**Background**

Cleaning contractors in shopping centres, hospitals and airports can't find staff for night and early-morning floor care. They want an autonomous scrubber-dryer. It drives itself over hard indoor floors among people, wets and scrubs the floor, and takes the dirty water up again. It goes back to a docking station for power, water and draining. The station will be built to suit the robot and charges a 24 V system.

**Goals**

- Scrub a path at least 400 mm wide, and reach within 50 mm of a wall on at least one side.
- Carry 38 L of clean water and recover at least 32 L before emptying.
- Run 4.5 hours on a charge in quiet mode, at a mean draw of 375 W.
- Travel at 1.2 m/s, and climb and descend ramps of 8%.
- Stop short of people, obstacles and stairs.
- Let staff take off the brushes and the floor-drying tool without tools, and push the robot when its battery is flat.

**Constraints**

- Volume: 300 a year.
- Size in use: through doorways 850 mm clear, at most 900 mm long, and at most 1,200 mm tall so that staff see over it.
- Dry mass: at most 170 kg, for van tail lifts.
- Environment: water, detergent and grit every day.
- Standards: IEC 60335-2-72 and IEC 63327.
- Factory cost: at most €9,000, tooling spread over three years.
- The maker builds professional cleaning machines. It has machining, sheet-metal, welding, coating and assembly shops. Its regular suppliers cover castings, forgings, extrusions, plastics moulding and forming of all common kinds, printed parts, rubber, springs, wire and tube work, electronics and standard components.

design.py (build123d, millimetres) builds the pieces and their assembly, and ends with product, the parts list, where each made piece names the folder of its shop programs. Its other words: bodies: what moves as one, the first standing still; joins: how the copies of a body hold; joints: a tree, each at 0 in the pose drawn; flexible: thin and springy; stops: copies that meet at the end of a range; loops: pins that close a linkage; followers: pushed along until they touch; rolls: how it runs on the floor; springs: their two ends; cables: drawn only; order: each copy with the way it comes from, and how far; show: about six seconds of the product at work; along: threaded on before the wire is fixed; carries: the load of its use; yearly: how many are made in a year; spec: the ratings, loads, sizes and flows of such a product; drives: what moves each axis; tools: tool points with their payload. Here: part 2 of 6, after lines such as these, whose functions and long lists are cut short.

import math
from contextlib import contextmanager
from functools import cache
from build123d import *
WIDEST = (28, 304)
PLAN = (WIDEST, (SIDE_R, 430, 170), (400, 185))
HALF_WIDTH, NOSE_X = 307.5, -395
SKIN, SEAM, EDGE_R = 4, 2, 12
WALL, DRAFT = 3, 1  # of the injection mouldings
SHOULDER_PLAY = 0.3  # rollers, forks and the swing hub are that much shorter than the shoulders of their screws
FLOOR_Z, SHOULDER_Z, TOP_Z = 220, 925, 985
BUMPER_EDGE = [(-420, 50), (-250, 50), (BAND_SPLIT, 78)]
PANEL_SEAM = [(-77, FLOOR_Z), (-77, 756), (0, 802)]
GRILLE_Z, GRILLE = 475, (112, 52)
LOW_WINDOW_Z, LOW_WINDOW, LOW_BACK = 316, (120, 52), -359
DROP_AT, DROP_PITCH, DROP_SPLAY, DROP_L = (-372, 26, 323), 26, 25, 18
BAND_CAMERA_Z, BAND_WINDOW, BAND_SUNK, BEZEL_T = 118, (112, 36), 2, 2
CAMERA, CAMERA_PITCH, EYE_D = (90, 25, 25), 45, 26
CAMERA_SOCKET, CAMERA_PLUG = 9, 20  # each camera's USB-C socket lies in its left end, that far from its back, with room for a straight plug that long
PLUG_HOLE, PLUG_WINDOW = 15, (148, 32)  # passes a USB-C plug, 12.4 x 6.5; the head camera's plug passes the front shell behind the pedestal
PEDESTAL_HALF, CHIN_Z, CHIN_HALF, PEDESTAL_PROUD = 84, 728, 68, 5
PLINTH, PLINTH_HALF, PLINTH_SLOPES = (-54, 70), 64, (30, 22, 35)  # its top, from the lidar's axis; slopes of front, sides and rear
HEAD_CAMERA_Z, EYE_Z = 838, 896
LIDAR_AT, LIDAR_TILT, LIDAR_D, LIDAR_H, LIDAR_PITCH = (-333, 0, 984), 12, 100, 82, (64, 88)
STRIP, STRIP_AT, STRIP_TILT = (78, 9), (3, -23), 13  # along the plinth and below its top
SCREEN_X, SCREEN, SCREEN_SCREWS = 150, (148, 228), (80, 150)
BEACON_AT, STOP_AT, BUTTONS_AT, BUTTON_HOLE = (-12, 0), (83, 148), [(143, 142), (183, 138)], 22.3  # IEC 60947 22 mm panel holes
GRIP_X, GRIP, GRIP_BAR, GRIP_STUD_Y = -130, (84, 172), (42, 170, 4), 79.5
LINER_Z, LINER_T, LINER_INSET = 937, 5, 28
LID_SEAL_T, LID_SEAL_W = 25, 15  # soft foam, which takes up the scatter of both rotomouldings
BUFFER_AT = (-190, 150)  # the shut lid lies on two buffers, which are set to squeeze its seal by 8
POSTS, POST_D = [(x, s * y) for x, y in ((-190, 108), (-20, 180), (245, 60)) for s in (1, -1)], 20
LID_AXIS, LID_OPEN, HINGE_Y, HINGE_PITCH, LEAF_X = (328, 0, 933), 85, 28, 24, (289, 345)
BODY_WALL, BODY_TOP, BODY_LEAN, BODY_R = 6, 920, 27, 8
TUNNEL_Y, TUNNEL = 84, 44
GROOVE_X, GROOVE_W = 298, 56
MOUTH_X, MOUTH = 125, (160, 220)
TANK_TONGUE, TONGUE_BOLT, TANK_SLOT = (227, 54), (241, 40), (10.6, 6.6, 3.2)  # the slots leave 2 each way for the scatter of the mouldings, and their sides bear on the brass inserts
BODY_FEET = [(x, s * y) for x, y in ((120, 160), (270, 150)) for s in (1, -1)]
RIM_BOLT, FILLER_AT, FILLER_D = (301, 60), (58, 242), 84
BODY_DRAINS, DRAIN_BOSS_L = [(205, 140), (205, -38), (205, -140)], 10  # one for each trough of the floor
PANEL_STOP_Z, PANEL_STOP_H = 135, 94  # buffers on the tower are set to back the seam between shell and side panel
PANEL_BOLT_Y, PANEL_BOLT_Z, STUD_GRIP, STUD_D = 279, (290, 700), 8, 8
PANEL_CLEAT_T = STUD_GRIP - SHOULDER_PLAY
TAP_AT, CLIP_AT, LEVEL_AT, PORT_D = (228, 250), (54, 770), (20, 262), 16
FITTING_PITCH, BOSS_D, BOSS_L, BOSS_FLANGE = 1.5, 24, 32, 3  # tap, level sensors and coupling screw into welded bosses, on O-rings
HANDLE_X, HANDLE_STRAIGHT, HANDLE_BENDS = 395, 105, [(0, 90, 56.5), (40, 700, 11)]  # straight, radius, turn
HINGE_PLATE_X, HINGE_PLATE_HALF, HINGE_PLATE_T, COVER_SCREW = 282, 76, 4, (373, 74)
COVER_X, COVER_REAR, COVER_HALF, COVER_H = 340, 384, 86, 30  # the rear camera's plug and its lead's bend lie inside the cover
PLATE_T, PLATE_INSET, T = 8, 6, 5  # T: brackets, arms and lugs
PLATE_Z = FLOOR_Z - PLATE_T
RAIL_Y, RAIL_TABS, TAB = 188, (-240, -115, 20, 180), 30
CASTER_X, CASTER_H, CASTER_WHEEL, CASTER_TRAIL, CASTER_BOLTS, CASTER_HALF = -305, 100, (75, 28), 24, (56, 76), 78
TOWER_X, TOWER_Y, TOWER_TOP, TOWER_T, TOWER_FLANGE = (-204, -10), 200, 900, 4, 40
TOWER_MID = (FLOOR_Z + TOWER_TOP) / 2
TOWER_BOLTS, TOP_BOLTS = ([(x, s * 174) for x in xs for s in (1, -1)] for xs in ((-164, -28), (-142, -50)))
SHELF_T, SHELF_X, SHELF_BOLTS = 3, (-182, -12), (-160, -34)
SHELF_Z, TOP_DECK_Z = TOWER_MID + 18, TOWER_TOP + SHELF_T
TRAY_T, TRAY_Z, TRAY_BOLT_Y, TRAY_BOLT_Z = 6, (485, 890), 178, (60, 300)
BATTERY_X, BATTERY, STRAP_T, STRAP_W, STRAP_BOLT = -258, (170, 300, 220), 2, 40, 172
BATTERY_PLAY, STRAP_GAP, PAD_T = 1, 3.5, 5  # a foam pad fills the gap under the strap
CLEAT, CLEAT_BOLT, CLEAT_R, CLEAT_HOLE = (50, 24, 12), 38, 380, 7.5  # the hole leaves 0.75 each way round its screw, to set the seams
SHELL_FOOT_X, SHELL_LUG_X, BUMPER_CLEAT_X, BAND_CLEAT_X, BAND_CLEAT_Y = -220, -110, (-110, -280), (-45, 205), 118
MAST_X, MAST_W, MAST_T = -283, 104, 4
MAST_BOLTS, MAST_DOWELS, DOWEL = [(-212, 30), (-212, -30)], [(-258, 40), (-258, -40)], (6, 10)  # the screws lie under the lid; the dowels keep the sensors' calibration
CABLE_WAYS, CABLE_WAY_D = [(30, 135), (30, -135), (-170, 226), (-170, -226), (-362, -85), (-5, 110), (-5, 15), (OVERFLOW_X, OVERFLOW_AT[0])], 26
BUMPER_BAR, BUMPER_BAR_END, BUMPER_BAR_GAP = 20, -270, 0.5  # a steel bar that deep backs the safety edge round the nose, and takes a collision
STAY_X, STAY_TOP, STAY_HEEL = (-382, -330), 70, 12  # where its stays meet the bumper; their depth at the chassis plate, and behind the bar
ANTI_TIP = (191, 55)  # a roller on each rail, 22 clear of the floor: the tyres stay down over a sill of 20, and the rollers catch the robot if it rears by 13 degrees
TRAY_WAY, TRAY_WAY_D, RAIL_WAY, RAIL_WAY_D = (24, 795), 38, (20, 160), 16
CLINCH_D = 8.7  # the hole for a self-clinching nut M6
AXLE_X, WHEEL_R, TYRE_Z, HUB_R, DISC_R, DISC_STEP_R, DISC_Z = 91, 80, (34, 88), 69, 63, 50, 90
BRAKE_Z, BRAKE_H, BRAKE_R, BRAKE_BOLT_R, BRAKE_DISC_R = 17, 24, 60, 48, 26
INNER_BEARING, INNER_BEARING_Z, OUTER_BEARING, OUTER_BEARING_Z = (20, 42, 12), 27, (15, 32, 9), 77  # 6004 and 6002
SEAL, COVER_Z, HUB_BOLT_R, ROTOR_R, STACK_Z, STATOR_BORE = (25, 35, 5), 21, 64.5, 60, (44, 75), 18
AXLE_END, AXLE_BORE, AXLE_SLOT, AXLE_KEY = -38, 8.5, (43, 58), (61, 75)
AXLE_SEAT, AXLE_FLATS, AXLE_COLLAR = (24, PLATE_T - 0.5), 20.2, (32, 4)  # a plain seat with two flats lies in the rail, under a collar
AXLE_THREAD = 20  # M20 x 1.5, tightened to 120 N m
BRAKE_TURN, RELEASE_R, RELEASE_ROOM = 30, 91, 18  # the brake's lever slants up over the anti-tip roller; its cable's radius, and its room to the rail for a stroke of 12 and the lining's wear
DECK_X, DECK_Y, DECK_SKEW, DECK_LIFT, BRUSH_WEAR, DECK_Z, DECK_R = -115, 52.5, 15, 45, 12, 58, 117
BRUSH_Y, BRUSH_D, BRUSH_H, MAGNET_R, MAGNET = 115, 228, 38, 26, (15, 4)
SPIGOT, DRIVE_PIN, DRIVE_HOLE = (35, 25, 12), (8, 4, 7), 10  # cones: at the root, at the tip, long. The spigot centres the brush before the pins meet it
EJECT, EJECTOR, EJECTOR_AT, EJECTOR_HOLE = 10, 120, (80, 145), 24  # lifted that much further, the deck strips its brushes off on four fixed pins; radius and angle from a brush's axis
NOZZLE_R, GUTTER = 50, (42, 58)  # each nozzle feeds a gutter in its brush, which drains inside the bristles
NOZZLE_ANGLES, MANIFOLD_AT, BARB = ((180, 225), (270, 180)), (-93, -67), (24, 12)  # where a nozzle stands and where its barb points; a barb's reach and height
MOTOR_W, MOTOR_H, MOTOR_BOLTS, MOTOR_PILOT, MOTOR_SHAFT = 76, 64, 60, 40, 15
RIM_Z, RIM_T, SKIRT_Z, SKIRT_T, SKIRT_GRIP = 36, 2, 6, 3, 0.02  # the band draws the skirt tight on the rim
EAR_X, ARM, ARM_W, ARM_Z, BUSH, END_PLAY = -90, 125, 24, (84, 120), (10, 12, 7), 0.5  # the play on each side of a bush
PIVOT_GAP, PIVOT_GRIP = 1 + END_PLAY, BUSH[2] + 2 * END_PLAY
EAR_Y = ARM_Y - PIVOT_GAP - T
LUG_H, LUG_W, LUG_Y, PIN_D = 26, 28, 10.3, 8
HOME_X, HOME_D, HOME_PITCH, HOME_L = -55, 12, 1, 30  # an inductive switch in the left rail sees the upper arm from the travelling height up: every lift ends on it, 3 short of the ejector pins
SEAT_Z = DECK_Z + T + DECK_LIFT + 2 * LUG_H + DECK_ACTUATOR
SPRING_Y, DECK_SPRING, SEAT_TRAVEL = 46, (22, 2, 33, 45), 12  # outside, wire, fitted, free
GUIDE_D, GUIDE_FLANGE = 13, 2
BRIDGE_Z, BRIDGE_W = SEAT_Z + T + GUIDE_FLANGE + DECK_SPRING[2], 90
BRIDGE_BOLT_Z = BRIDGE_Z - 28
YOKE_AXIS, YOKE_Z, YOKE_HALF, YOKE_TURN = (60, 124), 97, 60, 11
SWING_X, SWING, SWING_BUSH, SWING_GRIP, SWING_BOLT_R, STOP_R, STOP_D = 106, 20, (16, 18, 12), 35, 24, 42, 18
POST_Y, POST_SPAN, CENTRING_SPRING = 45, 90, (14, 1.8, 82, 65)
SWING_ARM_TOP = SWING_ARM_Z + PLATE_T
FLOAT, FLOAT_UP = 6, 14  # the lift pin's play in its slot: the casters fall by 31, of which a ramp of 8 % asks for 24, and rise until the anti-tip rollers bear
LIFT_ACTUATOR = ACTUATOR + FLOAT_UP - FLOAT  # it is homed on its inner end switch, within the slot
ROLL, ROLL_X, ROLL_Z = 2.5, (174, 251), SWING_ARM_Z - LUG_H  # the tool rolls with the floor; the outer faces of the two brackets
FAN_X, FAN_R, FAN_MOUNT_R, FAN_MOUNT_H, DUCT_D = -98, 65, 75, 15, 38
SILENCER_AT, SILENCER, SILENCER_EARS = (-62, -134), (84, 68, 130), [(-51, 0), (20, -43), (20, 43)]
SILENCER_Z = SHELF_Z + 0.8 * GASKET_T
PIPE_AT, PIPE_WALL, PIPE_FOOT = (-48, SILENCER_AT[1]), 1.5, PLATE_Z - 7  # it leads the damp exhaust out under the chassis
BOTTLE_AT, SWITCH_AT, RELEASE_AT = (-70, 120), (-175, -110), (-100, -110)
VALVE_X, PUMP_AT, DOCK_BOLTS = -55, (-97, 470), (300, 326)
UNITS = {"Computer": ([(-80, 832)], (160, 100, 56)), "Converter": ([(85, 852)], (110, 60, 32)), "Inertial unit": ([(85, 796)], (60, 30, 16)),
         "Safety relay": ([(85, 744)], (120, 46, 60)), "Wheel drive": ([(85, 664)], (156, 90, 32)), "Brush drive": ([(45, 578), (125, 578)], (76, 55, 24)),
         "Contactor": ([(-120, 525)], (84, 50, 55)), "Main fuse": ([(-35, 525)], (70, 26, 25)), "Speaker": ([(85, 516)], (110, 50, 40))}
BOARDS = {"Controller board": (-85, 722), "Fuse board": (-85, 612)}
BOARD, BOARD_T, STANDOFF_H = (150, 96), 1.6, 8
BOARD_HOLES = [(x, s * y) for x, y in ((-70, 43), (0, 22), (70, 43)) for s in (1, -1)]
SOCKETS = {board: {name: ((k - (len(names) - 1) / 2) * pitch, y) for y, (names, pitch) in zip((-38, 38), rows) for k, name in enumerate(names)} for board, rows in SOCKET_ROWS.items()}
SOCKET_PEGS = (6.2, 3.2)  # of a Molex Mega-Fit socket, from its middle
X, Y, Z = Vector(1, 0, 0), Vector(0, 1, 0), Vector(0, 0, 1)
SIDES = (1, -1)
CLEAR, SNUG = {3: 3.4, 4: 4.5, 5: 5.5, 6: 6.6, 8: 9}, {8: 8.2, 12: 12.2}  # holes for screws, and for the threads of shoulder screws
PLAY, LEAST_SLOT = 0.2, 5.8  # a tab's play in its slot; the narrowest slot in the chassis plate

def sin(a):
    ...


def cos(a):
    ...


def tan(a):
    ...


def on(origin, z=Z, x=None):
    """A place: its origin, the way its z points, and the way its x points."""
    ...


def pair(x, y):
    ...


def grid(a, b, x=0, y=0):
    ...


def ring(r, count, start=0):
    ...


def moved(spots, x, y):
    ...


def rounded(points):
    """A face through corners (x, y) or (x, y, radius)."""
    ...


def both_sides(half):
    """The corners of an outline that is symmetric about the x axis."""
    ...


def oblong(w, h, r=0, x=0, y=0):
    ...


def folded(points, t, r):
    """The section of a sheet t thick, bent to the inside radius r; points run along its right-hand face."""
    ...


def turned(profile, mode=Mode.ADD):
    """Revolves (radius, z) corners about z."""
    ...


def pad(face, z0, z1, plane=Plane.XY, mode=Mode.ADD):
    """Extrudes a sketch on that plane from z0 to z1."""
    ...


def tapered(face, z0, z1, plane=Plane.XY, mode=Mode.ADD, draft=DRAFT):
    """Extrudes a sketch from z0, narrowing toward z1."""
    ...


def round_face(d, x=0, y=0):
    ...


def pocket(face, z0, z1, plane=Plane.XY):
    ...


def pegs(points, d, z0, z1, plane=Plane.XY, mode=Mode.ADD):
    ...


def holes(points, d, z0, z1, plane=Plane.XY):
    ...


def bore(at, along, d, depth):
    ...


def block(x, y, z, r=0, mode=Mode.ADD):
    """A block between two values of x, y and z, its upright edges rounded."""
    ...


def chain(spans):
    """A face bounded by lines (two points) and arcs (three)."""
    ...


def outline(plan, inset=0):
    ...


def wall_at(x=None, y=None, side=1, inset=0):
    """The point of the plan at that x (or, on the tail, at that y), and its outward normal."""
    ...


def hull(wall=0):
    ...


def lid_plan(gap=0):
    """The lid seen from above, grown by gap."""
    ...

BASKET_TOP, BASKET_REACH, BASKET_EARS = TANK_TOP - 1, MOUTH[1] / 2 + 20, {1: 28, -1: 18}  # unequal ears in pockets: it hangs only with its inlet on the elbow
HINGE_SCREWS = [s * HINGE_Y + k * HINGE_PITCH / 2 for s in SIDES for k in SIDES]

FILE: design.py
def make_hinge_plate():
    with BuildPart() as p:
        pad(rounded(both_sides([(HANDLE_X + 3, COVER_HALF, 5), (COVER_X - 2, COVER_HALF, 5), (COVER_X - 12, HINGE_PLATE_HALF, 5), (HINGE_PLATE_X, HINGE_PLATE_HALF, 5), (HINGE_PLATE_X, TANK_TONGUE[1], 5), (*TANK_TONGUE, 5)])),
            BODY_TOP, BODY_TOP + HINGE_PLATE_T)
        for at in pair(*TONGUE_BOLT):
            pocket(oblong(*TANK_SLOT, *at), BODY_TOP, BODY_TOP + 5)
        for spots, d in (([(RIM_BOLT[0], s * RIM_BOLT[1]) for s in SIDES], CLEAR[8]), ([(LEAF_X[1], y) for y in HINGE_SCREWS], CLEAR[5]), ([(COVER_SCREW[0], s * COVER_SCREW[1]) for s in SIDES], CLEAR[4])):
            holes(spots, d, BODY_TOP, BODY_TOP + 5)
    return p.part


REAR_CAMERA = Vector(COVER_REAR - 2 - CAMERA[2], 0, BODY_TOP + HINGE_PLATE_T + 1 + CAMERA[1] / 2)


def camera_outline(grow=0, z=0):
    return oblong(CAMERA[0] + 2 * grow, CAMERA[1] + 2 * grow, 11 + grow, 0, z)


def camera_holes(z, x0, x1):
    """For a depth camera's two screws."""
    holes([(s * CAMERA_PITCH / 2, z) for s in SIDES], CLEAR[3], x0, x1, Plane.YZ)


def camera_socket(back, z, way=-1):
    """Where the lead of a camera that looks that way along x is plugged in."""
    return Vector(back + way * CAMERA_SOCKET, -CAMERA[0] / 2, z)


def plug_hole(back, z):
    """Through the end of a camera's seat."""
    bore(camera_socket(back, z), -Y, PLUG_HOLE, WALL + 3)


def make_camera_plate():
    foot, x = BODY_TOP + HINGE_PLATE_T, (REAR_CAMERA.X - 3, REAR_CAMERA.X)
    with BuildPart() as p:
        pad(rounded([(-32, foot), (32, foot), (32, foot + CAMERA[1], 4), (-32, foot + CAMERA[1], 4)]), *x, Plane.YZ)
        camera_holes(REAR_CAMERA.Z, *x)
    return p.part


def cover_form(inset=0):
    z, front, rear, top = BODY_TOP + HINGE_PLATE_T, COVER_X + inset, COVER_REAR - inset, COVER_H - inset
    with BuildPart() as p:
        pad(rounded([(front, z), (rear, z), (rear - top * tan(DRAFT), z + top, 5 - inset), (COVER_X + 12 + inset / 2, z + top, 8 - inset), (front + 0.3, z + 17 - 0.4 * inset, 5 - inset)]), -COVER_HALF, COVER_HALF, Plane.XZ)
        tapered(oblong(120, 2 * (COVER_HALF - inset), 10 - inset, rear - 59.9), z, z + 40, mode=Mode.INTERSECT)
    return p.part


def make_hinge_cover():
    z, bosses = BODY_TOP + HINGE_PLATE_T, pair(*COVER_SCREW)
    notch = lambda half, h, r: rounded([(-half - 1, z - 1), (half + 1, z - 1), (half, z + h, r), (-half, z + h, r)])
    with BuildPart() as p:
        add(cover_form())
        add(cover_form(WALL), mode=Mode.SUBTRACT)
        for spot in bosses:
            tapered(round_face(8, *spot), z + COVER_H - WALL + 1, z, draft=0.6)
            tapered(round_face(3.5, *spot), z, z + COVER_H - WALL + 0.5, mode=Mode.SUBTRACT, draft=0.6)
        pocket(notch(COVER_HALF - WALL - 2, 14, 3), COVER_X - 1, COVER_X + 8, Plane.YZ)
        pocket(notch(CAMERA[0] / 2 + 0.4, CAMERA[1] + 1.4, 10), REAR_CAMERA.X + 5, COVER_REAR + 1, Plane.YZ)
    return p.part


LINER_WAY = 90  # a notch for the lid's leads


def make_lid_liner():
    with BuildPart() as p:
        pad(offset(lid_plan(), -LINER_INSET, mode=Mode.PRIVATE).face(), LINER_Z, LINER_Z + LINER_T)
        block((260, LEAF_X[0] + 11), (-52, 52), (LINER_Z, LINER_Z + LINER_T), 5)
        for spots, d in ((POSTS + grid(*SCREEN_SCREWS, SCREEN_X), CLEAR[4]), ([(LEAF_X[0], y) for y in HINGE_SCREWS], CLEAR[5])):
            holes(spots, d, LINER_Z, LINER_Z + LINER_T)
        for opening in (oblong(120, 30, 8, 292, LINER_WAY), oblong(110, 260, 20, GRIP_X + 15)):
            pocket(opening, LINER_Z, LINER_Z + LINER_T)
    return p.part


POST_H = TOP_Z - SKIN - LINER_Z - LINER_T
LID_POST = [(1.65, 0), (POST_D / 2 - 0.5, 0), (POST_D / 2, 0.5), (POST_D / 2, POST_H), (0, POST_H), (0, 17), (1.65, 16)]


def make_lid_post():
    with BuildPart() as p:
        turned(LID_POST)
    return p.part


def make_lid_seal():  # it runs round the mouth and the basket's ears
    edge = lambda grow: oblong(MOUTH[0] + 10 + 2 * grow, 2 * (BASKET_REACH + 4 + grow), 35 + grow, MOUTH_X)
    with BuildPart() as p:
        pad(edge(LID_SEAL_W), LINER_Z - LID_SEAL_T, LINER_Z)
        pocket(edge(0), LINER_Z - LID_SEAL_T, LINER_Z)
    return p.part


GRIP_BAR_X = GRIP_X - GRIP[0] / 2 + GRIP_BAR[0] / 2 + 3
GRIP_STUDS = pair(GRIP_BAR_X, GRIP_STUD_Y)  # flush clinch studs


def dish(grow=0):
    with BuildPart() as p:
        tapered(oblong(GRIP[0] - 8 + 2 * grow, GRIP[1] - 28 + 2 * grow, 14 + grow, GRIP_X), TOP_Z - SKIN, TOP_Z - 33 - grow, draft=3)
        fillet(p.edges().group_by(Axis.Z)[0], 9 + grow)
    return p.part


def make_grip_cup():
    with BuildPart() as p:
        pad(oblong(GRIP[0] + 16, GRIP[1] + 16, 24, GRIP_X), TOP_Z - SKIN - WALL, TOP_Z - SKIN)
        add(dish(WALL))
        add(dish(), mode=Mode.SUBTRACT)
        holes(GRIP_STUDS, CLEAR[3], TOP_Z - SKIN - WALL, TOP_Z - SKIN)
    return p.part


def make_grip_bar():
    with BuildPart() as p:
        pad(oblong(*GRIP_BAR[:2], 12, GRIP_BAR_X), TOP_Z - SKIN, TOP_Z - SKIN + GRIP_BAR[2])
        holes(GRIP_STUDS, 3, TOP_Z - SKIN, TOP_Z - SKIN + GRIP_BAR[2])
    return p.part


# ---------------------------------------------------------------- Nose fittings
LIDAR = Plane(origin=LIDAR_AT, x_dir=(cos(LIDAR_TILT), 0, sin(LIDAR_TILT)), z_dir=(-sin(LIDAR_TILT), 0, cos(LIDAR_TILT)))
HEAD_FACE = NOSE_X - PEDESTAL_PROUD
HEAD_BACK = HEAD_FACE + 2 + CAMERA[2]


def strip_plane(side):
    """Where a light strip lies on the plinth."""
    (x, z), slope = STRIP_AT, PLINTH_SLOPES[1]
    n = Vector(0, side * cos(slope), sin(slope))
    along = X * cos(STRIP_TILT) + Vector(0, -side * sin(slope), cos(slope)) * sin(STRIP_TILT)
    return Plane(LIDAR.location * on(Vector(x, side * (PLINTH_HALF - z * tan(slope)), z), n, along))


def plinth(depth, inset=0):
    front, side = (depth * tan(a) - inset / cos(a) for a in PLINTH_SLOPES[:2])
    half = PLINTH_HALF + side
    return LIDAR.offset(-depth) * rounded(both_sides([(PLINTH[1] + 60, half), (PLINTH[0] - front, half, 30 - inset)]))


def behind_plinth(inset=0):
    x, lean = PLINTH[1] - inset / cos(PLINTH_SLOPES[2]), tan(PLINTH_SLOPES[2])
    with BuildPart() as p:
        pad(rounded([(x - 80 * lean, 80), (x + 60 * lean, -60), (x + 200, -60), (x + 200, 80)]), -250, 250, Plane(LIDAR.location * Plane.XZ.location))
    return p.part


def head(inset=0):
    """The pedestal's form, before the front shell is taken out of it."""
    grow, face = 3 - inset, HEAD_FACE + inset
    chin, half = CHIN_HALF + grow, PEDESTAL_HALF + grow
    with BuildPart() as p:
        tapered(rounded([(-chin, CHIN_Z - grow, 12 + grow), (chin, CHIN_Z - grow, 12 + grow), (half, 890, 200), (half, 1030), (-half, 1030), (-half, 890, 200)]), NOSE_X + 3 / tan(DRAFT), HEAD_FACE - 10, Plane.YZ)
        loft([plinth(inset, inset), plinth(300, inset)], ruled=True, mode=Mode.INTERSECT)
        pad(outline(PLAN, inset - PEDESTAL_PROUD), 700, 1100, mode=Mode.INTERSECT)
        pocket(rounded([(face + 1.5, CHIN_Z - 5), (face - 0.5, 812), (face - 20, 812), (face - 20, CHIN_Z - 5)]), -100, 100, Plane.XZ)
        add(behind_plinth(inset), mode=Mode.SUBTRACT)
    return p.part


def head_sockets(wall=0):
    """Round the depth camera and the colour camera."""
    mouth = HEAD_FACE + (2 if wall else -1)
    with BuildPart() as p:
        tapered(camera_outline(0.9 + wall, HEAD_CAMERA_Z), mouth, HEAD_BACK + wall, Plane.YZ)
        tapered(round_face(EYE_D + 1.2 + 2 * wall, 0, EYE_Z), mouth, HEAD_BACK + wall, Plane.YZ)
        if not wall:
            for spots, d in (([(s * CAMERA_PITCH / 2, HEAD_CAMERA_Z) for s in SIDES], CLEAR[3]), ([(0, EYE_Z)], PLUG_HOLE)):
                pegs(spots, d, HEAD_BACK - 1, HEAD_BACK + WALL, Plane.YZ)
    return p.part


def make_pedestal():
    with BuildPart() as p:
        add(head())
        add(head(WALL), mode=Mode.SUBTRACT)
        add(hull(), mode=Mode.SUBTRACT)
        add(head_sockets(WALL))
        add(head_sockets(), mode=Mode.SUBTRACT)
        plug_hole(HEAD_BACK, HEAD_CAMERA_Z)
        for s in SIDES:
            holes([(0, 0)], 6, -5, 1, strip_plane(s))
        holes(grid(*LIDAR_PITCH), CLEAR[4], -6, 1, LIDAR)
        holes([(0, 0)], 30, -6, 1, LIDAR)
    return p.part


BAND_BACK = NOSE_X + BAND_SUNK + CAMERA[2]


def funnel(wall=0):
    """From the band's window to the seat of its camera."""
    rim, face = (0.3, NOSE_X + BAND_SUNK + wall) if wall else (-2.5, NOSE_X + BAND_SUNK)
    seat = camera_outline(0.9 + wall, BAND_CAMERA_Z)
    with BuildPart() as p:
        loft([Plane.YZ.offset(NOSE_X - 3) * oblong(BAND_WINDOW[0] + 2 * rim, BAND_WINDOW[1] + 2 * rim, 11 + rim, 0, BAND_CAMERA_Z), Plane.YZ.offset(face) * seat], ruled=True)
        tapered(seat, face, face + CAMERA[2], Plane.YZ)
    return p.part


def drop_seat(side):
    """A drop sensor's seat; it looks along z."""
    x, y, z = DROP_AT
    return Plane(on((x, side * y, z), (-cos(DROP_PITCH) * cos(DROP_SPLAY), side * cos(DROP_PITCH) * sin(DROP_SPLAY), -sin(DROP_PITCH)), (sin(DROP_SPLAY), side * cos(DROP_SPLAY), 0)))


def recess(wall=0):
    """Behind the low window; its back is a prow, whose two faces are the drop sensors' seats."""
    inset = WALL + 0.2 - wall
    with BuildPart() as prow:
        pad(oblong(300, 300), -150, -wall, drop_seat(1))
        pad(oblong(300, 300), -150, -wall, drop_seat(-1), Mode.INTERSECT)
    with BuildPart() as p:
        tapered(oblong(LOW_WINDOW[0] - 2 * inset, LOW_WINDOW[1] - 2 * inset, 8 - inset, 0, LOW_WINDOW_Z), NOSE_X - 3, LOW_BACK + wall, Plane.YZ)
        add(prow.part, mode=Mode.SUBTRACT)
    return p.part


def bezel(window, z, hollow):
    """A flange on the nose, and a wall round that hollow."""
    with BuildPart() as p:
        pad(oblong(window[0] + 10, window[1] + 10, 10, 0, z), NOSE_X - 5, NOSE_X + 6, Plane.YZ)
        pocket(outline(PLAN), 0, 600)
        add(hollow(WALL))
        pad(outline(PLAN, -BEZEL_T), 0, 600, mode=Mode.INTERSECT)
        add(hollow(), mode=Mode.SUBTRACT)
    return p.part


def make_low_bezel():
    with BuildPart() as p:
        add(bezel(LOW_WINDOW, LOW_WINDOW_Z, recess))
        for s in SIDES:
            holes([(0, 0)], BUTTON_HOLE, -WALL - 1, 1, drop_seat(s))
    return p.part


def make_band_bezel(drilled=True):
    with BuildPart() as p:
        add(bezel(BAND_WINDOW, BAND_CAMERA_Z, funnel))
        camera_holes(BAND_CAMERA_Z, BAND_BACK - 1, BAND_BACK + WALL)
        if drilled:
            plug_hole(BAND_BACK, BAND_CAMERA_Z)
    return p.part


def make_grille():
    with BuildPart() as p:
        pad(outline(PLAN, -1), 400, 600)
        pocket(outline(PLAN), 400, 600)
        pad(oblong(*GRILLE, 5, 0, GRILLE_Z), NOSE_X - 5, NOSE_X + 5, Plane.YZ, Mode.INTERSECT)
        add([Solid.extrude(Plane.YZ.offset(NOSE_X - 5) * oblong(26, 4, 1.5, y, GRILLE_Z + z), X * 12) for y in (-31, 0, 31) for z in (-13.5, -4.5, 4.5, 13.5)], mode=Mode.SUBTRACT)
    return p.part


def make_cleat():  # bonded inside a cover; its nose lies at x = 0
    length, w, h = CLEAT
    with BuildPart() as p:
        pad(rounded([(1, -w / 2), (1, w / 2), (-length, w / 2, 8), (-length, -w / 2, 8)]), 0, h)
        pegs([(-CLEAT_R, 0)], 2 * CLEAT_R, 0, h, mode=Mode.INTERSECT)
        holes([(-CLEAT_BOLT, 0)], CLEAT_HOLE, 0, h)
    return p.part


def make_panel_cleat():  # a fork that snaps on a stud along z; its bonded face looks along +x
    reach, throat, t = WIDEST[1] - SKIN - PANEL_BOLT_Y - 0.55, STUD_D - 0.7, PANEL_CLEAT_T
    with BuildPart() as p:
        pad(rounded(both_sides([(reach, 30), (reach - 4, 30, 2), (13, 7, 3), (-9, 7), (-9, 5), (-3, throat / 2), (0, throat / 2)])), 0, t)
        holes([(0, 0)], STUD_D + 0.2, 0, t)
        pocket(oblong(16, 6, 2.9, 5), 0, t)
    return p.part


def cleat_place(z, side, x=None, y=None, bond=0):
    at, n = wall_at(x, y, side, SKIN + bond)
    return on(at + Z * z, Z, n)


def cleat_bolt(place):
    return tuple((place * Pos(-CLEAT_BOLT, 0, 0)).position)[:2]


UNDER = PLATE_Z - CLEAT[2]
SHELL_FEET = [cleat_place(FLOOR_Z, s, SHELL_FOOT_X, bond=0.1) for s in SIDES]
SHELL_LUGS = [cleat_place(TOP_DECK_Z, s, SHELL_LUG_X) for s in SIDES]
BUMPER_CLEATS = {s: [cleat_place(UNDER, s, x) for x in BUMPER_CLEAT_X] for s in SIDES}
BAND_CLEATS = {s: [*(cleat_place(UNDER, s, x) for x in BAND_CLEAT_X), cleat_place(UNDER, s, y=BAND_CLEAT_Y)] for s in SIDES}


# ---------------------------------------------------------------- Chassis and tower
def tab(x, z, w, h=T - 1):
    return [(x + w / 2, z), (x + w / 2, z + h), (x - w / 2, z + h), (x - w / 2, z)]


def slots(spots, length, t, z0, z1):
    add([Solid.make_box(length + PLAY, t + PLAY, z1 - z0, Plane((x - (length + PLAY) / 2, y - (t + PLAY) / 2, z0))) for x, y in spots], mode=Mode.SUBTRACT)


LUG_MID, LUG_TAB, HANGER_Y = LUG_Y + T / 2, 14, YOKE_HALF + PIVOT_GAP + T / 2
LIFT_EYE_X, LIFT_EYE_Z = YOKE_AXIS[0] + LIFT_ACTUATOR, PLATE_Z - LUG_H
VALVE_BOLTS = [(VALVE_X + s * 24, TAP_AT[0]) for s in SIDES]
BRUSHES = ring(BRUSH_Y, 2, 90 + DECK_SKEW)  # right and left, from the deck's middle
EJECTORS = [q for at in BRUSHES for q in moved(ring(EJECTOR_AT[0], 2, EJECTOR_AT[1]), *at)]
NOZZLES = [(x + NOZZLE_R * cos(a), y + NOZZLE_R * sin(a)) for (x, y), (a, _) in zip(BRUSHES, NOZZLE_ANGLES)]
SEAT_BOLTS = moved(pair(0, SPRING_Y), DECK_X, DECK_Y)
BAR_INSET, BAR_Z = SKIN + BUMPER_BAR_GAP, BUMPER_EDGE[0][1]
STAYS = [Plane(origin=at, x_dir=-n, z_dir=Z) for s in SIDES for at, n in (wall_at(x, side=s, inset=BAR_INSET) for x in STAY_X)]  # on the bar's outer edge, x inward


def make_chassis_plate():
    z = (PLATE_Z, FLOOR_Z)
    with BuildPart() as p:
        pad(outline(PLAN, PLATE_INSET), *z)
        pocket(oblong(140, 84, 20, GROOVE_X + 62), *z)
        pocket(oblong(92, 52, 20, DECK_X + 22, DECK_Y), *z)
        holes([PIPE_AT], DUCT_D + 10, *z)
        holes(BODY_DRAINS, BOSS_D + 16, *z)
        holes(CABLE_WAYS, CABLE_WAY_D, *z)
        slots([q for x in RAIL_TABS for q in pair(x, RAIL_Y + PLATE_T / 2)], TAB, PLATE_T, *z)
        slots(pair(YOKE_AXIS[0], HANGER_Y) + pair(CASTER_X, CASTER_HALF - T / 2), TAB, LEAST_SLOT, *z)
        slots(pair(LIFT_EYE_X, LUG_MID), LUG_TAB, LEAST_SLOT, *z)
        for stay in STAYS:
            pocket(oblong(TAB + PLAY, LEAST_SLOT + PLAY, 0, STAY_TOP / 2), *z, stay)
        holes(BODY_FEET, CLEAR[8], *z)
        holes([q for x in DOCK_BOLTS for q in pair(x, TUNNEL_Y)], CLEAR[6], *z)
        holes(TOWER_BOLTS + moved(EJECTORS, DECK_X, DECK_Y), 8, *z)
        holes(map(cleat_bolt, SHELL_FEET), 5, *z)
        holes([*(cleat_bolt(place) for s in SIDES for place in BUMPER_CLEATS[s] + BAND_CLEATS[s]), *pair(BATTERY_X, STRAP_BOLT)], 6, *z)
        holes(VALVE_BOLTS, 4, *z)
    return p.part


def make_bumper_bar():
    z = (BAR_Z, BAR_Z + PLATE_T)
    with BuildPart() as p:
        pad(outline(PLAN, BAR_INSET), *z)
        pocket(outline(PLAN, BAR_INSET + BUMPER_BAR), *z)
        block((NOSE_X, BUMPER_BAR_END), (-HALF_WIDTH, HALF_WIDTH), z, mode=Mode.INTERSECT)
        fillet(p.edges().filter_by(Axis.Z).group_by(Axis.X)[-1], 4)
    return p.part


def make_bumper_stay():
    """Drawn lying, with the robot's z as its y; it stands on the bar, and its heel lies behind it."""
    front, back, top = PLATE_INSET - BAR_INSET, BUMPER_BAR + PLAY / 2, BAR_Z + PLATE_T
    with BuildPart() as p:
        pad(rounded([(front, PLATE_Z), (front, top), (back, top), (back, BAR_Z), (back + STAY_HEEL, BAR_Z, 4), (STAY_TOP, PLATE_Z), *tab(STAY_TOP / 2, PLATE_Z, TAB, PLATE_T - 1)]), -T / 2, T / 2)
    return p.part


PIVOT_X, PIVOT_Z = EAR_X + ARM, [z + DECK_LIFT for z in ARM_Z]
BRAKE_BOLTS = ring(BRAKE_BOLT_R, 3, 180)
RELEASE_WAY = (AXLE_X + RELEASE_R * cos(BRAKE_TURN), WHEEL_R + RELEASE_R * sin(BRAKE_TURN))  # the hole that stops a brake cable's sheath
HOME_Z = PIVOT_Z[1] + ARM_W / 2


def make_rail():
    """Drawn lying, with the robot's z as its y."""
    foot, low, (x, z) = WHEEL_R - 52, PLATE_Z - 22, ANTI_TIP
    with BuildPart() as p:
        pad(rounded([(-285, PLATE_Z), (-285, low + 8, 3), (-255, low, 20), (HOME_X - 24, low, 8), (HOME_X - 14, HOME_Z - 15, 10), (PIVOT_X - 22, HOME_Z - 15, 20), (PIVOT_X - 22, 95, 20),
                     (AXLE_X - 40, foot, 25), (AXLE_X + 50, foot, 40), (x + 14, z - 16, 14), (x + 14, 150, 40), (235, low, 20), (262, low + 8, 3), (262, PLATE_Z), *(q for x in RAIL_TABS[::-1] for q in tab(x, PLATE_Z, TAB, PLATE_T - 1))]), 0, PLATE_T)
        with BuildSketch():  # the axle's flats take the motor's torque
            with Locations((AXLE_X, WHEEL_R)):
                Circle((AXLE_SEAT[0] + PLAY) / 2)
                Rectangle(AXLE_FLATS + PLAY, 30, mode=Mode.INTERSECT)
        extrude(amount=PLATE_T, mode=Mode.SUBTRACT)
        holes([(PIVOT_X, z) for z in PIVOT_Z], SNUG[8], 0, PLATE_T)
        holes(moved(ring(BRAKE_BOLT_R, 3, 180 + BRAKE_TURN), AXLE_X, WHEEL_R), 6, 0, PLATE_T)
        holes([(HOME_X, HOME_Z)], HOME_D, 0, PLATE_T)
        holes([ANTI_TIP], 8, 0, PLATE_T)
        holes([RELEASE_WAY], CLEAR[6], 0, PLATE_T)
        holes([YOKE_AXIS, (AXLE_X + RAIL_WAY[0], RAIL_WAY[1])], RAIL_WAY_D, 0, PLATE_T)
    return p.part


def make_caster_bracket():
    with BuildPart() as p:
        pad(folded([(-CASTER_HALF, FLOOR_Z - 1), (-CASTER_HALF, CASTER_H), (CASTER_HALF, CASTER_H), (CASTER_HALF, FLOOR_Z - 1)], T, T), -40, 40, Plane.YZ)
        for s in SIDES:
            pocket(oblong(40, 20, 0, s * (TAB / 2 + 20), PLATE_Z + 10), -CASTER_HALF, CASTER_HALF, Plane.XZ)
        holes(grid(*CASTER_BOLTS), CLEAR[8], CASTER_H, CASTER_H + T)
    return p.part


def make_lug():
    """Stands on y = 0."""
    with BuildPart() as p:
        pad(rounded([(-LUG_W / 2, 0), (-11, LUG_H + 11, 10), (11, LUG_H + 11, 10), (LUG_W / 2, 0), *tab(0, 0, LUG_TAB, 1 - T)]), -T / 2, T / 2)
        holes([(0, LUG_H)], PIN_D + 0.3, -T, T)
    return p.part


def make_hanger():
    h = PLATE_Z - YOKE_AXIS[1]
    with BuildPart() as p:
        pad(rounded([(-32, 0), (-14, h + 16, 14), (14, h + 16, 14), (32, 0), *tab(0, 0, TAB, 1 - PLATE_T)]), -T / 2, T / 2)
        holes([(0, h)], BUSH[1], -T, T)
    return p.part


def make_tower_side():
    """The right-hand one, about its middle height; the left is the same piece upside down."""
    h, inner = TOWER_TOP - TOWER_MID, TOWER_Y - TOWER_FLANGE
    with BuildPart() as p:
        pad(folded([(inner, -h), (TOWER_Y, -h), (TOWER_Y, h), (inner, h)], TOWER_T, TOWER_T), TOWER_X[0] + 24, TOWER_X[1], Plane.YZ)
        pad(folded([(TOWER_X[1], TOWER_Y), (TOWER_X[0], TOWER_Y), (TOWER_X[0], inner)], TOWER_T, TOWER_T), 24 - h, h - 24)
        holes(TOWER_BOLTS, CLEAR[8], -h, h)
        holes(TOP_BOLTS, CLINCH_D, -h, h)
        holes([(TRAY_BOLT_Y, s * z) for z in TRAY_BOLT_Z for s in SIDES], CLINCH_D, TOWER_X[0], TOWER_X[0] + TOWER_T, Plane.YZ)
        holes([(x, 0) for x in SHELF_BOLTS], CLEAR[6], -TOWER_Y, -inner, Plane.XZ)
        holes([q for k in SIDES for q in pair(DECK_X + k * 28, BRIDGE_BOLT_Z - TOWER_MID)], CLEAR[5], -TOWER_Y, -inner, Plane.XZ)
        holes([q for k in SIDES for q in pair(PUMP_AT[0] + k * 34, PUMP_AT[1] - TOWER_MID)] + pair(PANEL_SEAM[0][0], PANEL_STOP_Z), 4, -TOWER_Y, -inner, Plane.XZ)
        for s in SIDES:
            pocket(oblong(100, 70, 20, PUMP_AT[0], s * 258), -TOWER_Y, -inner, Plane.XZ)
    return p.part


TOWER_IN = TOWER_Y - TOWER_T


def make_bridge():
    top = BRIDGE_Z + T
    with BuildPart() as p:
        pad(folded([(TOWER_IN, top - 48), (TOWER_IN, top), (-TOWER_IN, top), (-TOWER_IN, top - 48)], T, T), DECK_X - BRIDGE_W / 2, DECK_X + BRIDGE_W / 2, Plane.YZ)
        holes(SEAT_BOLTS, SNUG[8], BRIDGE_Z, top)
        holes([(DECK_X + k * 28, BRIDGE_BOLT_Z) for k in SIDES], 5, -TOWER_Y, TOWER_Y, Plane.XZ)
    return p.part


FAN_MOUNTS = [(FAN_X + x, y) for x, y in ring(FAN_MOUNT_R, 3)]
SILENCER_SCREWS = [(SILENCER_AT[0] + x, SILENCER_AT[1] + y) for x, y in SILENCER_EARS]


def make_fan_shelf():
    z = (SHELF_Z - SHELF_T, SHELF_Z)
    with BuildPart() as p:
        pad(folded([(TOWER_IN, SHELF_Z - 30), (TOWER_IN, SHELF_Z), (-TOWER_IN, SHELF_Z), (-TOWER_IN, SHELF_Z - 30)], SHELF_T, SHELF_T), *SHELF_X, Plane.YZ)
        holes([(FAN_X, 0)], 96, *z)
        holes(FAN_MOUNTS, CLINCH_D, *z)
        holes(SILENCER_SCREWS, CLEAR[4], *z)
        holes([PIPE_AT], DUCT_D + PLAY, *z)
        holes([(x, TOWER_MID) for x in SHELF_BOLTS], CLINCH_D, -TOWER_Y, TOWER_Y, Plane.XZ)
    return p.part


PIPE_L = SILENCER_Z - PIPE_FOOT


def make_exhaust_pipe():
    with BuildPart() as p:
        pegs([(0, 0)], DUCT_D, 0, PIPE_L)
        holes([(0, 0)], DUCT_D - 2 * PIPE_WALL, 0, PIPE_L)
    return p.part


TOP_NUTS = [*map(cleat_bolt, SHELL_LUGS), *MAST_BOLTS, *pair(*BUFFER_AT)]
DOWEL_GRIP, DOWEL_SLIP = DOWEL[0] - 0.02, DOWEL[0] + 0.05


def make_top_deck():
    z, half = (TOWER_TOP, TOP_DECK_Z), TOWER_Y + 10
    with BuildPart() as p:
        pad(rounded(both_sides([(-2, half, 4), (SHELL_LUG_X + 24, half, 6), (SHELL_LUG_X + 24, 276, 6), (SHELL_LUG_X - 24, 276, 6), (SHELL_LUG_X - 24, half, 6), (-250, half, 30), (MAST_X - 10, 110, 30)])), *z)
        holes(TOP_BOLTS, CLEAR[6], *z)
        holes(TOP_NUTS, CLINCH_D, *z)
        holes([BOTTLE_AT], 72, *z)
        holes([SWITCH_AT, RELEASE_AT], BUTTON_HOLE, *z)
        holes(MAST_DOWELS, DOWEL_SLIP, *z)
    return p.part


def unit_screws():
    return [(y + s * (size[0] / 2 - 6), z) for spots, size in UNITS.values() for y, z in spots for s in SIDES]


TRAY_X = TOWER_X[0] - TRAY_T
BOARD_BOLTS = [(y + u, z + v) for y, z in BOARDS.values() for u, v in BOARD_HOLES]
TRAY_BOLTS = [(s * TRAY_BOLT_Y, z) for s in SIDES for z in (TOWER_MID - TRAY_BOLT_Z[0], TOWER_MID + TRAY_BOLT_Z[1])]

def make_electronics_tray():
    x = (TRAY_X, TOWER_X[0], Plane.YZ)
    with BuildPart() as p:
        pad(oblong(2 * TOWER_IN - 8, TRAY_Z[1] - TRAY_Z[0], 8, 0, sum(TRAY_Z) / 2), *x)
        holes(TRAY_BOLTS, CLEAR[6], *x)
        holes(unit_screws(), 4, *x)
        holes([TRAY_WAY], TRAY_WAY_D, *x)
        holes(BOARD_BOLTS, 3, *x)
    return p.part


def make_battery_tray():
    half = BATTERY[0] / 2 + STRAP_T + BATTERY_PLAY
    with BuildPart() as p:
        pad(folded([(-half, 28), (-half, 0), (half, 0), (half, 28)], STRAP_T, STRAP_T), -130, 130, Plane.XZ)
    return p.part


STRAP_Z = STRAP_T + BATTERY[2] + STRAP_GAP


def make_battery_strap():
    half, top = BATTERY[1] / 2 + BATTERY_PLAY, STRAP_Z
    with BuildPart() as p:
        pad(folded([(-STRAP_BOLT - 12, 0), (-half, 0), (-half, top), (half, top), (half, 0), (STRAP_BOLT + 12, 0)], STRAP_T, STRAP_T), -STRAP_W / 2, STRAP_W / 2, Plane.YZ)
        holes(pair(0, STRAP_BOLT), CLEAR[6], 0, STRAP_T)
    return p.part


def make_lidar_mast():
    under = lambda x: (x, LIDAR_AT[2] + (x - LIDAR_AT[0]) * tan(LIDAR_TILT) - (WALL + MAST_T) / cos(LIDAR_TILT))
    with BuildPart() as p:
        pad(folded([under(LIDAR_AT[0] - 40), under(MAST_X), (MAST_X, TOP_DECK_Z), (MAST_BOLTS[0][0] + 12, TOP_DECK_Z)], MAST_T, MAST_T), -MAST_W / 2, MAST_W / 2, Plane.XZ)
        holes(MAST_BOLTS, CLEAR[6], TOP_DECK_Z, TOP_DECK_Z + MAST_T)
        holes(MAST_DOWELS, DOWEL_GRIP, TOP_DECK_Z, TOP_DECK_Z + MAST_T)
        holes(grid(*LIDAR_PITCH), 4, -10, 0, LIDAR)
        holes([(0, 0)], 30, -10, 0, LIDAR)
    return p.part


def make_controller_board():
    with BuildPart() as p:
        pad(oblong(*BOARD), 0, BOARD_T)
        holes(BOARD_HOLES, 3.2, 0, BOARD_T)
    return p.part


def make_fuse_board():
    with BuildPart() as p:
        add(make_controller_board())
        holes([(x + s * SOCKET_PEGS[0], y + SOCKET_PEGS[1]) for x, y in SOCKETS["Fuse board"].values() if y > 0 for s in SIDES], 3, 0, BOARD_T)
    return p.part


# ---------------------------------------------------------------- Hub motor
CLIP_GROOVE = (19, INNER_BEARING_Z + INNER_BEARING[2], 1.3)  # DIN 471 20
AXLE_TIP = OUTER_BEARING_Z + OUTER_BEARING[2]
AXLE = [(AXLE_BORE / 2, AXLE_END), (AXLE_THREAD / 2 - 1, AXLE_END), (AXLE_THREAD / 2, AXLE_END + 1), (AXLE_THREAD / 2, -AXLE_SEAT[1]), (AXLE_SEAT[0] / 2 - 0.5, -AXLE_SEAT[1]), (AXLE_SEAT[0] / 2, 0.5 - AXLE_SEAT[1]), (AXLE_SEAT[0] / 2, 0),
        (AXLE_COLLAR[0] / 2 - 0.5, 0), (AXLE_COLLAR[0] / 2, 0.5), (AXLE_COLLAR[0] / 2, AXLE_COLLAR[1] - 0.5), (AXLE_COLLAR[0] / 2 - 0.5, AXLE_COLLAR[1]), (SEAL[0] / 2, AXLE_COLLAR[1]),
        (SEAL[0] / 2, INNER_BEARING_Z - 1), (SEAL[0] / 2 - 0.5, INNER_BEARING_Z), (INNER_BEARING[0] / 2, INNER_BEARING_Z),
        (INNER_BEARING[0] / 2, STACK_Z[0] - 2.5), (INNER_BEARING[0] / 2 - 0.3, STACK_Z[0] - 2), (STATOR_BORE / 2, STACK_Z[0] - 2), (STATOR_BORE / 2, OUTER_BEARING_Z - 0.5), (STATOR_BORE / 2 - 0.3, OUTER_BEARING_Z),
        (OUTER_BEARING[0] / 2, OUTER_BEARING_Z), (OUTER_BEARING[0] / 2, AXLE_TIP - 0.6), (OUTER_BEARING[0] / 2 - 0.4, AXLE_TIP), (0, AXLE_TIP), (0, AXLE_SLOT[1] - 3), (AXLE_BORE / 2, AXLE_SLOT[1] - 4.55)]
AXLE_RELIEF = (17.7, -AXLE_SEAT[1] - 3.5, 3.5)  # under the washer, clear of the seat
KEY_W, KEY_DEPTH = 6, 3.5  # DIN 6885


def make_axle():
    with BuildPart() as p:
        turned(AXLE)
        for d, z, w in (CLIP_GROOVE, AXLE_RELIEF):
            turned([(d / 2, z), (12, z), (12, z + w), (d / 2, z + w)], Mode.SUBTRACT)
        for s in SIDES:
            block(sorted((s * AXLE_FLATS / 2, s * 14)), (-10, 10), (AXLE_END, 0), mode=Mode.SUBTRACT)
        for (a, b), w, floor in ((AXLE_SLOT, KEY_W, 1), (AXLE_KEY, KEY_W, STATOR_BORE / 2 - KEY_DEPTH)):  # the lead's way out, and the stator's key
            with BuildSketch(Plane.ZX.offset(floor)):
                with Locations(((a + b) / 2, 0)):
                    SlotOverall(b - a, w)
            extrude(amount=15, mode=Mode.SUBTRACT)
    return p.part


SEAT_GRIP = 0.01
HUB_SHELL = [(ROTOR_R + 0.5, TYRE_Z[0]), (HUB_R - 0.5, TYRE_Z[0]), (HUB_R, TYRE_Z[0] + 0.5), (HUB_R, TYRE_Z[1] - 5), (HUB_R - 1, TYRE_Z[1] - 4), (DISC_R, TYRE_Z[1] - 4), (DISC_R, DISC_Z - 3.5), (DISC_R - 1, DISC_Z - 2.5),
             (DISC_STEP_R + 1.5, DISC_Z - 2.5), (DISC_STEP_R, DISC_Z - 1), (12, DISC_Z - 1), (10, DISC_Z + 1), (0, DISC_Z + 1), (0, AXLE_TIP + 1), (13, AXLE_TIP + 1), (13, AXLE_TIP), (OUTER_BEARING[1] / 2 - SEAT_GRIP, AXLE_TIP), (OUTER_BEARING[1] / 2 - SEAT_GRIP, OUTER_BEARING_Z + 0.5), (OUTER_BEARING[1] / 2 + 0.5, OUTER_BEARING_Z),
             (ROTOR_R - 3, OUTER_BEARING_Z), (ROTOR_R - 3, STACK_Z[1]), (ROTOR_R, STACK_Z[1]), (ROTOR_R, TYRE_Z[0] + 0.5)]
HUB_BOLTS = ring(HUB_BOLT_R, 6, 30)


def make_hub_shell():
    with BuildPart() as p:
        turned(HUB_SHELL)
        holes(HUB_BOLTS, 4, TYRE_Z[0], TYRE_Z[0] + 10)
    return p.part


COVER_TOP = INNER_BEARING_Z + INNER_BEARING[2]
HUB_COVER = [(SEAL[1] / 2 + 0.5, COVER_Z), (34.5, COVER_Z), (35, COVER_Z + 0.5), (35, TYRE_Z[0] - 5), (HUB_R - 0.5, TYRE_Z[0] - 5), (HUB_R, TYRE_Z[0] - 4.5), (HUB_R, TYRE_Z[0]), (ROTOR_R - 0.02, TYRE_Z[0]), (ROTOR_R - 0.02, TYRE_Z[0] + 2.5),
             (ROTOR_R - 0.5, TYRE_Z[0] + 3), (30, TYRE_Z[0] + 3), (30, COVER_TOP), (INNER_BEARING[1] / 2 + 0.5, COVER_TOP), (INNER_BEARING[1] / 2 - SEAT_GRIP, COVER_TOP - 0.5), (INNER_BEARING[1] / 2 - SEAT_GRIP, INNER_BEARING_Z), (SEAL[1] / 2, INNER_BEARING_Z), (SEAL[1] / 2, COVER_Z + 0.5)]


def make_hub_cover():
    with BuildPart() as p:
        turned(HUB_COVER)
        holes(HUB_BOLTS, CLEAR[4], COVER_Z, COVER_TOP)
        holes(ring(BRAKE_DISC_R, 3, 90), 4, COVER_Z, COVER_Z + 9)
    return p.part


# ---------------------------------------------------------------- Brush deck
def stadium(r):
    return chain([[(r, -BRUSH_Y), (r, BRUSH_Y)], [(r, BRUSH_Y), (0, BRUSH_Y + r), (-r, BRUSH_Y)], [(-r, BRUSH_Y), (-r, -BRUSH_Y)], [(-r, -BRUSH_Y), (0, -BRUSH_Y - r), (r, -BRUSH_Y)]])


def hoop(r, t, z0, z1, gap):
    pad(stadium(r + t), z0, z1)
    pocket(stadium(r), z0, z1)
    if gap:
        block((0, r + 10), (-gap / 2, gap / 2), (z0, z1), mode=Mode.SUBTRACT)


SKEWED = Rot(0, 0, DECK_SKEW)
EAR_FOOT, EAR_TAB = (-13, 47), 17  # from its pivots; it is cut short in front, to clear the right motor


def make_deck_plate():
    z, ear = (DECK_Z, DECK_Z + T), EAR_X - DECK_X + EAR_TAB
    with BuildPart() as p:
        pad(SKEWED * stadium(DECK_R), *z)
        block((ear - 36, ear + 36), (-DECK_Y - EAR_Y - T - 8, -BRUSH_Y), z, 8)  # a wing for the left ear
        holes(BRUSHES, MOTOR_PILOT + 0.3, *z)
        holes([q for at in BRUSHES for q in grid(MOTOR_BOLTS, MOTOR_BOLTS, *at)], CLEAR[6], *z)
        holes([*NOZZLES, MANIFOLD_AT], 10, *z)
        holes(EJECTORS, EJECTOR_HOLE, *z)
        slots(pair(0, LUG_MID), LUG_TAB, T, *z)
        slots(moved(pair(0, EAR_Y + T / 2), ear, -DECK_Y), TAB, T, *z)
    return p.part


def make_deck_rim():
    with BuildPart() as p:
        hoop(DECK_R - RIM_T, RIM_T, RIM_Z, DECK_Z, 1)
    return p.part


def make_skirt():
    with BuildPart() as p:
        hoop(DECK_R - SKIRT_GRIP, SKIRT_T, SKIRT_Z, DECK_Z, 2)
    return p.part


def make_deck_ear():
    foot = DECK_Z + T
    with BuildPart() as p:
        pad(rounded([(EAR_FOOT[0], 0), (EAR_FOOT[0], ARM_Z[1] - foot + 13, 10), (10, ARM_Z[1] - foot + 13, 10), (EAR_FOOT[1], 0), *tab(EAR_TAB, 0, TAB, 1 - T)]), -T / 2, T / 2)
        holes([(0, z - foot) for z in ARM_Z], SNUG[8], -T, T)
    return p.part


def make_deck_arm():
    with BuildPart() as p:
        with BuildSketch():
            SlotCenterToCenter(ARM, ARM_W)
        extrude(amount=T)
        holes([(s * ARM / 2, 0) for s in SIDES], BUSH[1], 0, T)
    return p.part


def make_spring_seat():
    with BuildPart() as p:
        pad(oblong(44, 2 * SPRING_Y + 32, 8), 0, T)
        holes(pair(0, SPRING_Y), GUIDE_D, 0, T)
        slots(pair(0, LUG_MID), LUG_TAB, T, 0, T)
    return p.part


GUIDE_TOP, GUIDE_BORE = BRIDGE_Z - SEAT_Z - SEAT_TRAVEL, BUSH[0] + 0.3
SPRING_GUIDE = [(GUIDE_BORE / 2, 0.5), (GUIDE_D / 2 - 0.3, 0.5), (GUIDE_D / 2 + 0.04, 1), (GUIDE_D / 2 + 0.04, T), (DECK_SPRING[0] / 2, T), (DECK_SPRING[0] / 2, T + GUIDE_FLANGE), (8, T + GUIDE_FLANGE),
                (8, GUIDE_TOP - 1), (7.5, GUIDE_TOP), (GUIDE_BORE / 2, GUIDE_TOP)]


def make_spring_guide():
    """It slides on the seat's bolt; the spring holds its flange down, and its top is the stop."""
    with BuildPart() as p:
        turned(SPRING_GUIDE)
    return p.part


def coil(outside, wire, fitted, free):
    with BuildPart() as p:
        pegs([(0, 0)], outside, 0, fitted)
        holes([(0, 0)], outside - 2 * wire, 0, fitted)
    return p.part


def make_deck_spring():
    return coil(*DECK_SPRING)


def make_centring_spring():
    return coil(*CENTRING_SPRING)


PIN_GRIP = 2 * (LUG_Y + T) + 0.8
CLEVIS_PIN = [(0, -PIN_GRIP - 3.5), (PIN_D / 2 - 0.6, -PIN_GRIP - 3.5), (PIN_D / 2, -PIN_GRIP - 2.7), (PIN_D / 2, 0), (6.5, 0), (6.5, 2.5), (6, 3), (0, 3)]
PIN_GROOVE = (6, -PIN_GRIP - 0.75, 0.75)  # DIN 6799 6


def make_clevis_pin():
    d, z, w = PIN_GROOVE
    with BuildPart() as p:
        turned(CLEVIS_PIN)
        turned([(d / 2, z), (5, z), (5, z + w), (d / 2, z + w)], Mode.SUBTRACT)
    return p.part


HUB_FOOT, HUB_TOP, HUB_KEY = BRUSH_H - SPIGOT[2], DECK_Z - 2, 5
BRUSH_HUB = [(MOTOR_SHAFT / 2 + 0.4, HUB_FOOT), (SPIGOT[1] / 2, HUB_FOOT), (SPIGOT[0] / 2, BRUSH_H), (36.5, BRUSH_H), (37, BRUSH_H + 0.5), (37, BRUSH_H + 9.5), (36.5, BRUSH_H + 10), (16, BRUSH_H + 10), (16, HUB_TOP - 0.5), (15.5, HUB_TOP),
             (MOTOR_SHAFT / 2 + 0.4, HUB_TOP), (MOTOR_SHAFT / 2, HUB_TOP - 0.4), (MOTOR_SHAFT / 2, HUB_FOOT + 0.4)]
HUB_KEY_TO = MOTOR_SHAFT / 2 + 2.3


def make_brush_hub():
    with BuildPart() as p:
        turned(BRUSH_HUB)
        block((0, HUB_KEY_TO), (-HUB_KEY / 2, HUB_KEY / 2), (HUB_FOOT, HUB_TOP), mode=Mode.SUBTRACT)
        holes(ring(MAGNET_R, 3), MAGNET[0] + 0.1, BRUSH_H, BRUSH_H + MAGNET[1])
        holes(ring(MAGNET_R, 3, 60), 6, BRUSH_H, BRUSH_H + 10)
    return p.part


# ---------------------------------------------------------------- Squeegee
def make_yoke():
    x, z = YOKE_AXIS
    with BuildPart() as p:
        pad(folded([(-YOKE_HALF, z + 15), (-YOKE_HALF, YOKE_Z), (YOKE_HALF, YOKE_Z), (YOKE_HALF, z + 15)], T, 1.5 * T), x - 17, x + 22, Plane.YZ)
        half = YOKE_HALF - 2.5 * T - 3
        pad(rounded(both_sides([(x + 20, half), (x + 30, half, 3), (x + 36, POST_Y + 11, 3), (SWING_X + 14, POST_Y + 11, 8), (SWING_X + STOP_R + 19, 26, 12)])), YOKE_Z, YOKE_Z + T)
        holes([YOKE_AXIS], SNUG[8], -YOKE_HALF, YOKE_HALF, Plane.XZ)
        holes([(SWING_X, 0)], SNUG[12], YOKE_Z, YOKE_Z + T)
        holes(pair(SWING_X, POST_Y), 5, YOKE_Z, YOKE_Z + T)
        slots(pair(x, LUG_MID), LUG_TAB, T, YOKE_Z, YOKE_Z + T)
        with BuildSketch(Plane.XY.offset(YOKE_Z)):  # its ends stop the swing
            SlotArc(Edge.make_three_point_arc(*((SWING_X + STOP_R * cos(a), STOP_R * sin(a)) for a in (0.4 - SWING, 0, SWING - 0.4))), STOP_D + 0.6)
        extrude(amount=T, mode=Mode.SUBTRACT)
    return p.part


def make_lift_lever():
    h = LIFT_EYE_Z - YOKE_Z - T
    with BuildPart() as p:
        pad(rounded([(-17, 0), (-FLOAT - 11, h + 12, 10), (FLOAT_UP + 11, h + 12, 10), (FLOAT_UP + 11, h - 12, 10), (19, h - 30, 20), (19, 0), *tab(0, 0, LUG_TAB, 1 - T)]), -T / 2, T / 2)
        with BuildSketch():  # a slot, so that the tool floats on its casters
            with Locations(((FLOAT_UP - FLOAT) / 2, h)):
                SlotCenterToCenter(FLOAT + FLOAT_UP, PIN_D + 0.3)
        extrude(amount=T, both=True, mode=Mode.SUBTRACT)
    return p.part


SWING_FOOT, SWING_TOP = YOKE_Z - SWING_GRIP + SHOULDER_PLAY + 1, YOKE_Z - 1  # between the flanges of its bushes
SWING_HUB = [(SWING_BUSH[1] / 2 + 0.5, SWING_FOOT), (14.5, SWING_FOOT), (15, SWING_FOOT + 0.5), (15, SWING_ARM_TOP), (30.5, SWING_ARM_TOP), (31, SWING_ARM_TOP + 0.5), (31, SWING_ARM_TOP + 7.5), (30.5, SWING_ARM_TOP + 8), (16, SWING_ARM_TOP + 8),
             (16, SWING_TOP - 0.5), (15.5, SWING_TOP), (SWING_BUSH[1] / 2 + 0.5, SWING_TOP), (SWING_BUSH[1] / 2, SWING_TOP - 0.5), (SWING_BUSH[1] / 2, SWING_FOOT + 0.5)]


def make_swing_hub():
    with BuildPart() as p:
        turned(SWING_HUB)
        holes(ring(SWING_BOLT_R, 3, 60), 5, SWING_FOOT, SWING_TOP)
    return p.part


ROLL_BRACKETS = [ROLL_X[0] + T / 2, ROLL_X[1] - T / 2]
ROLL_LUGS = [x + s * (T + PIVOT_GAP) for s, x in zip(SIDES, ROLL_BRACKETS)]
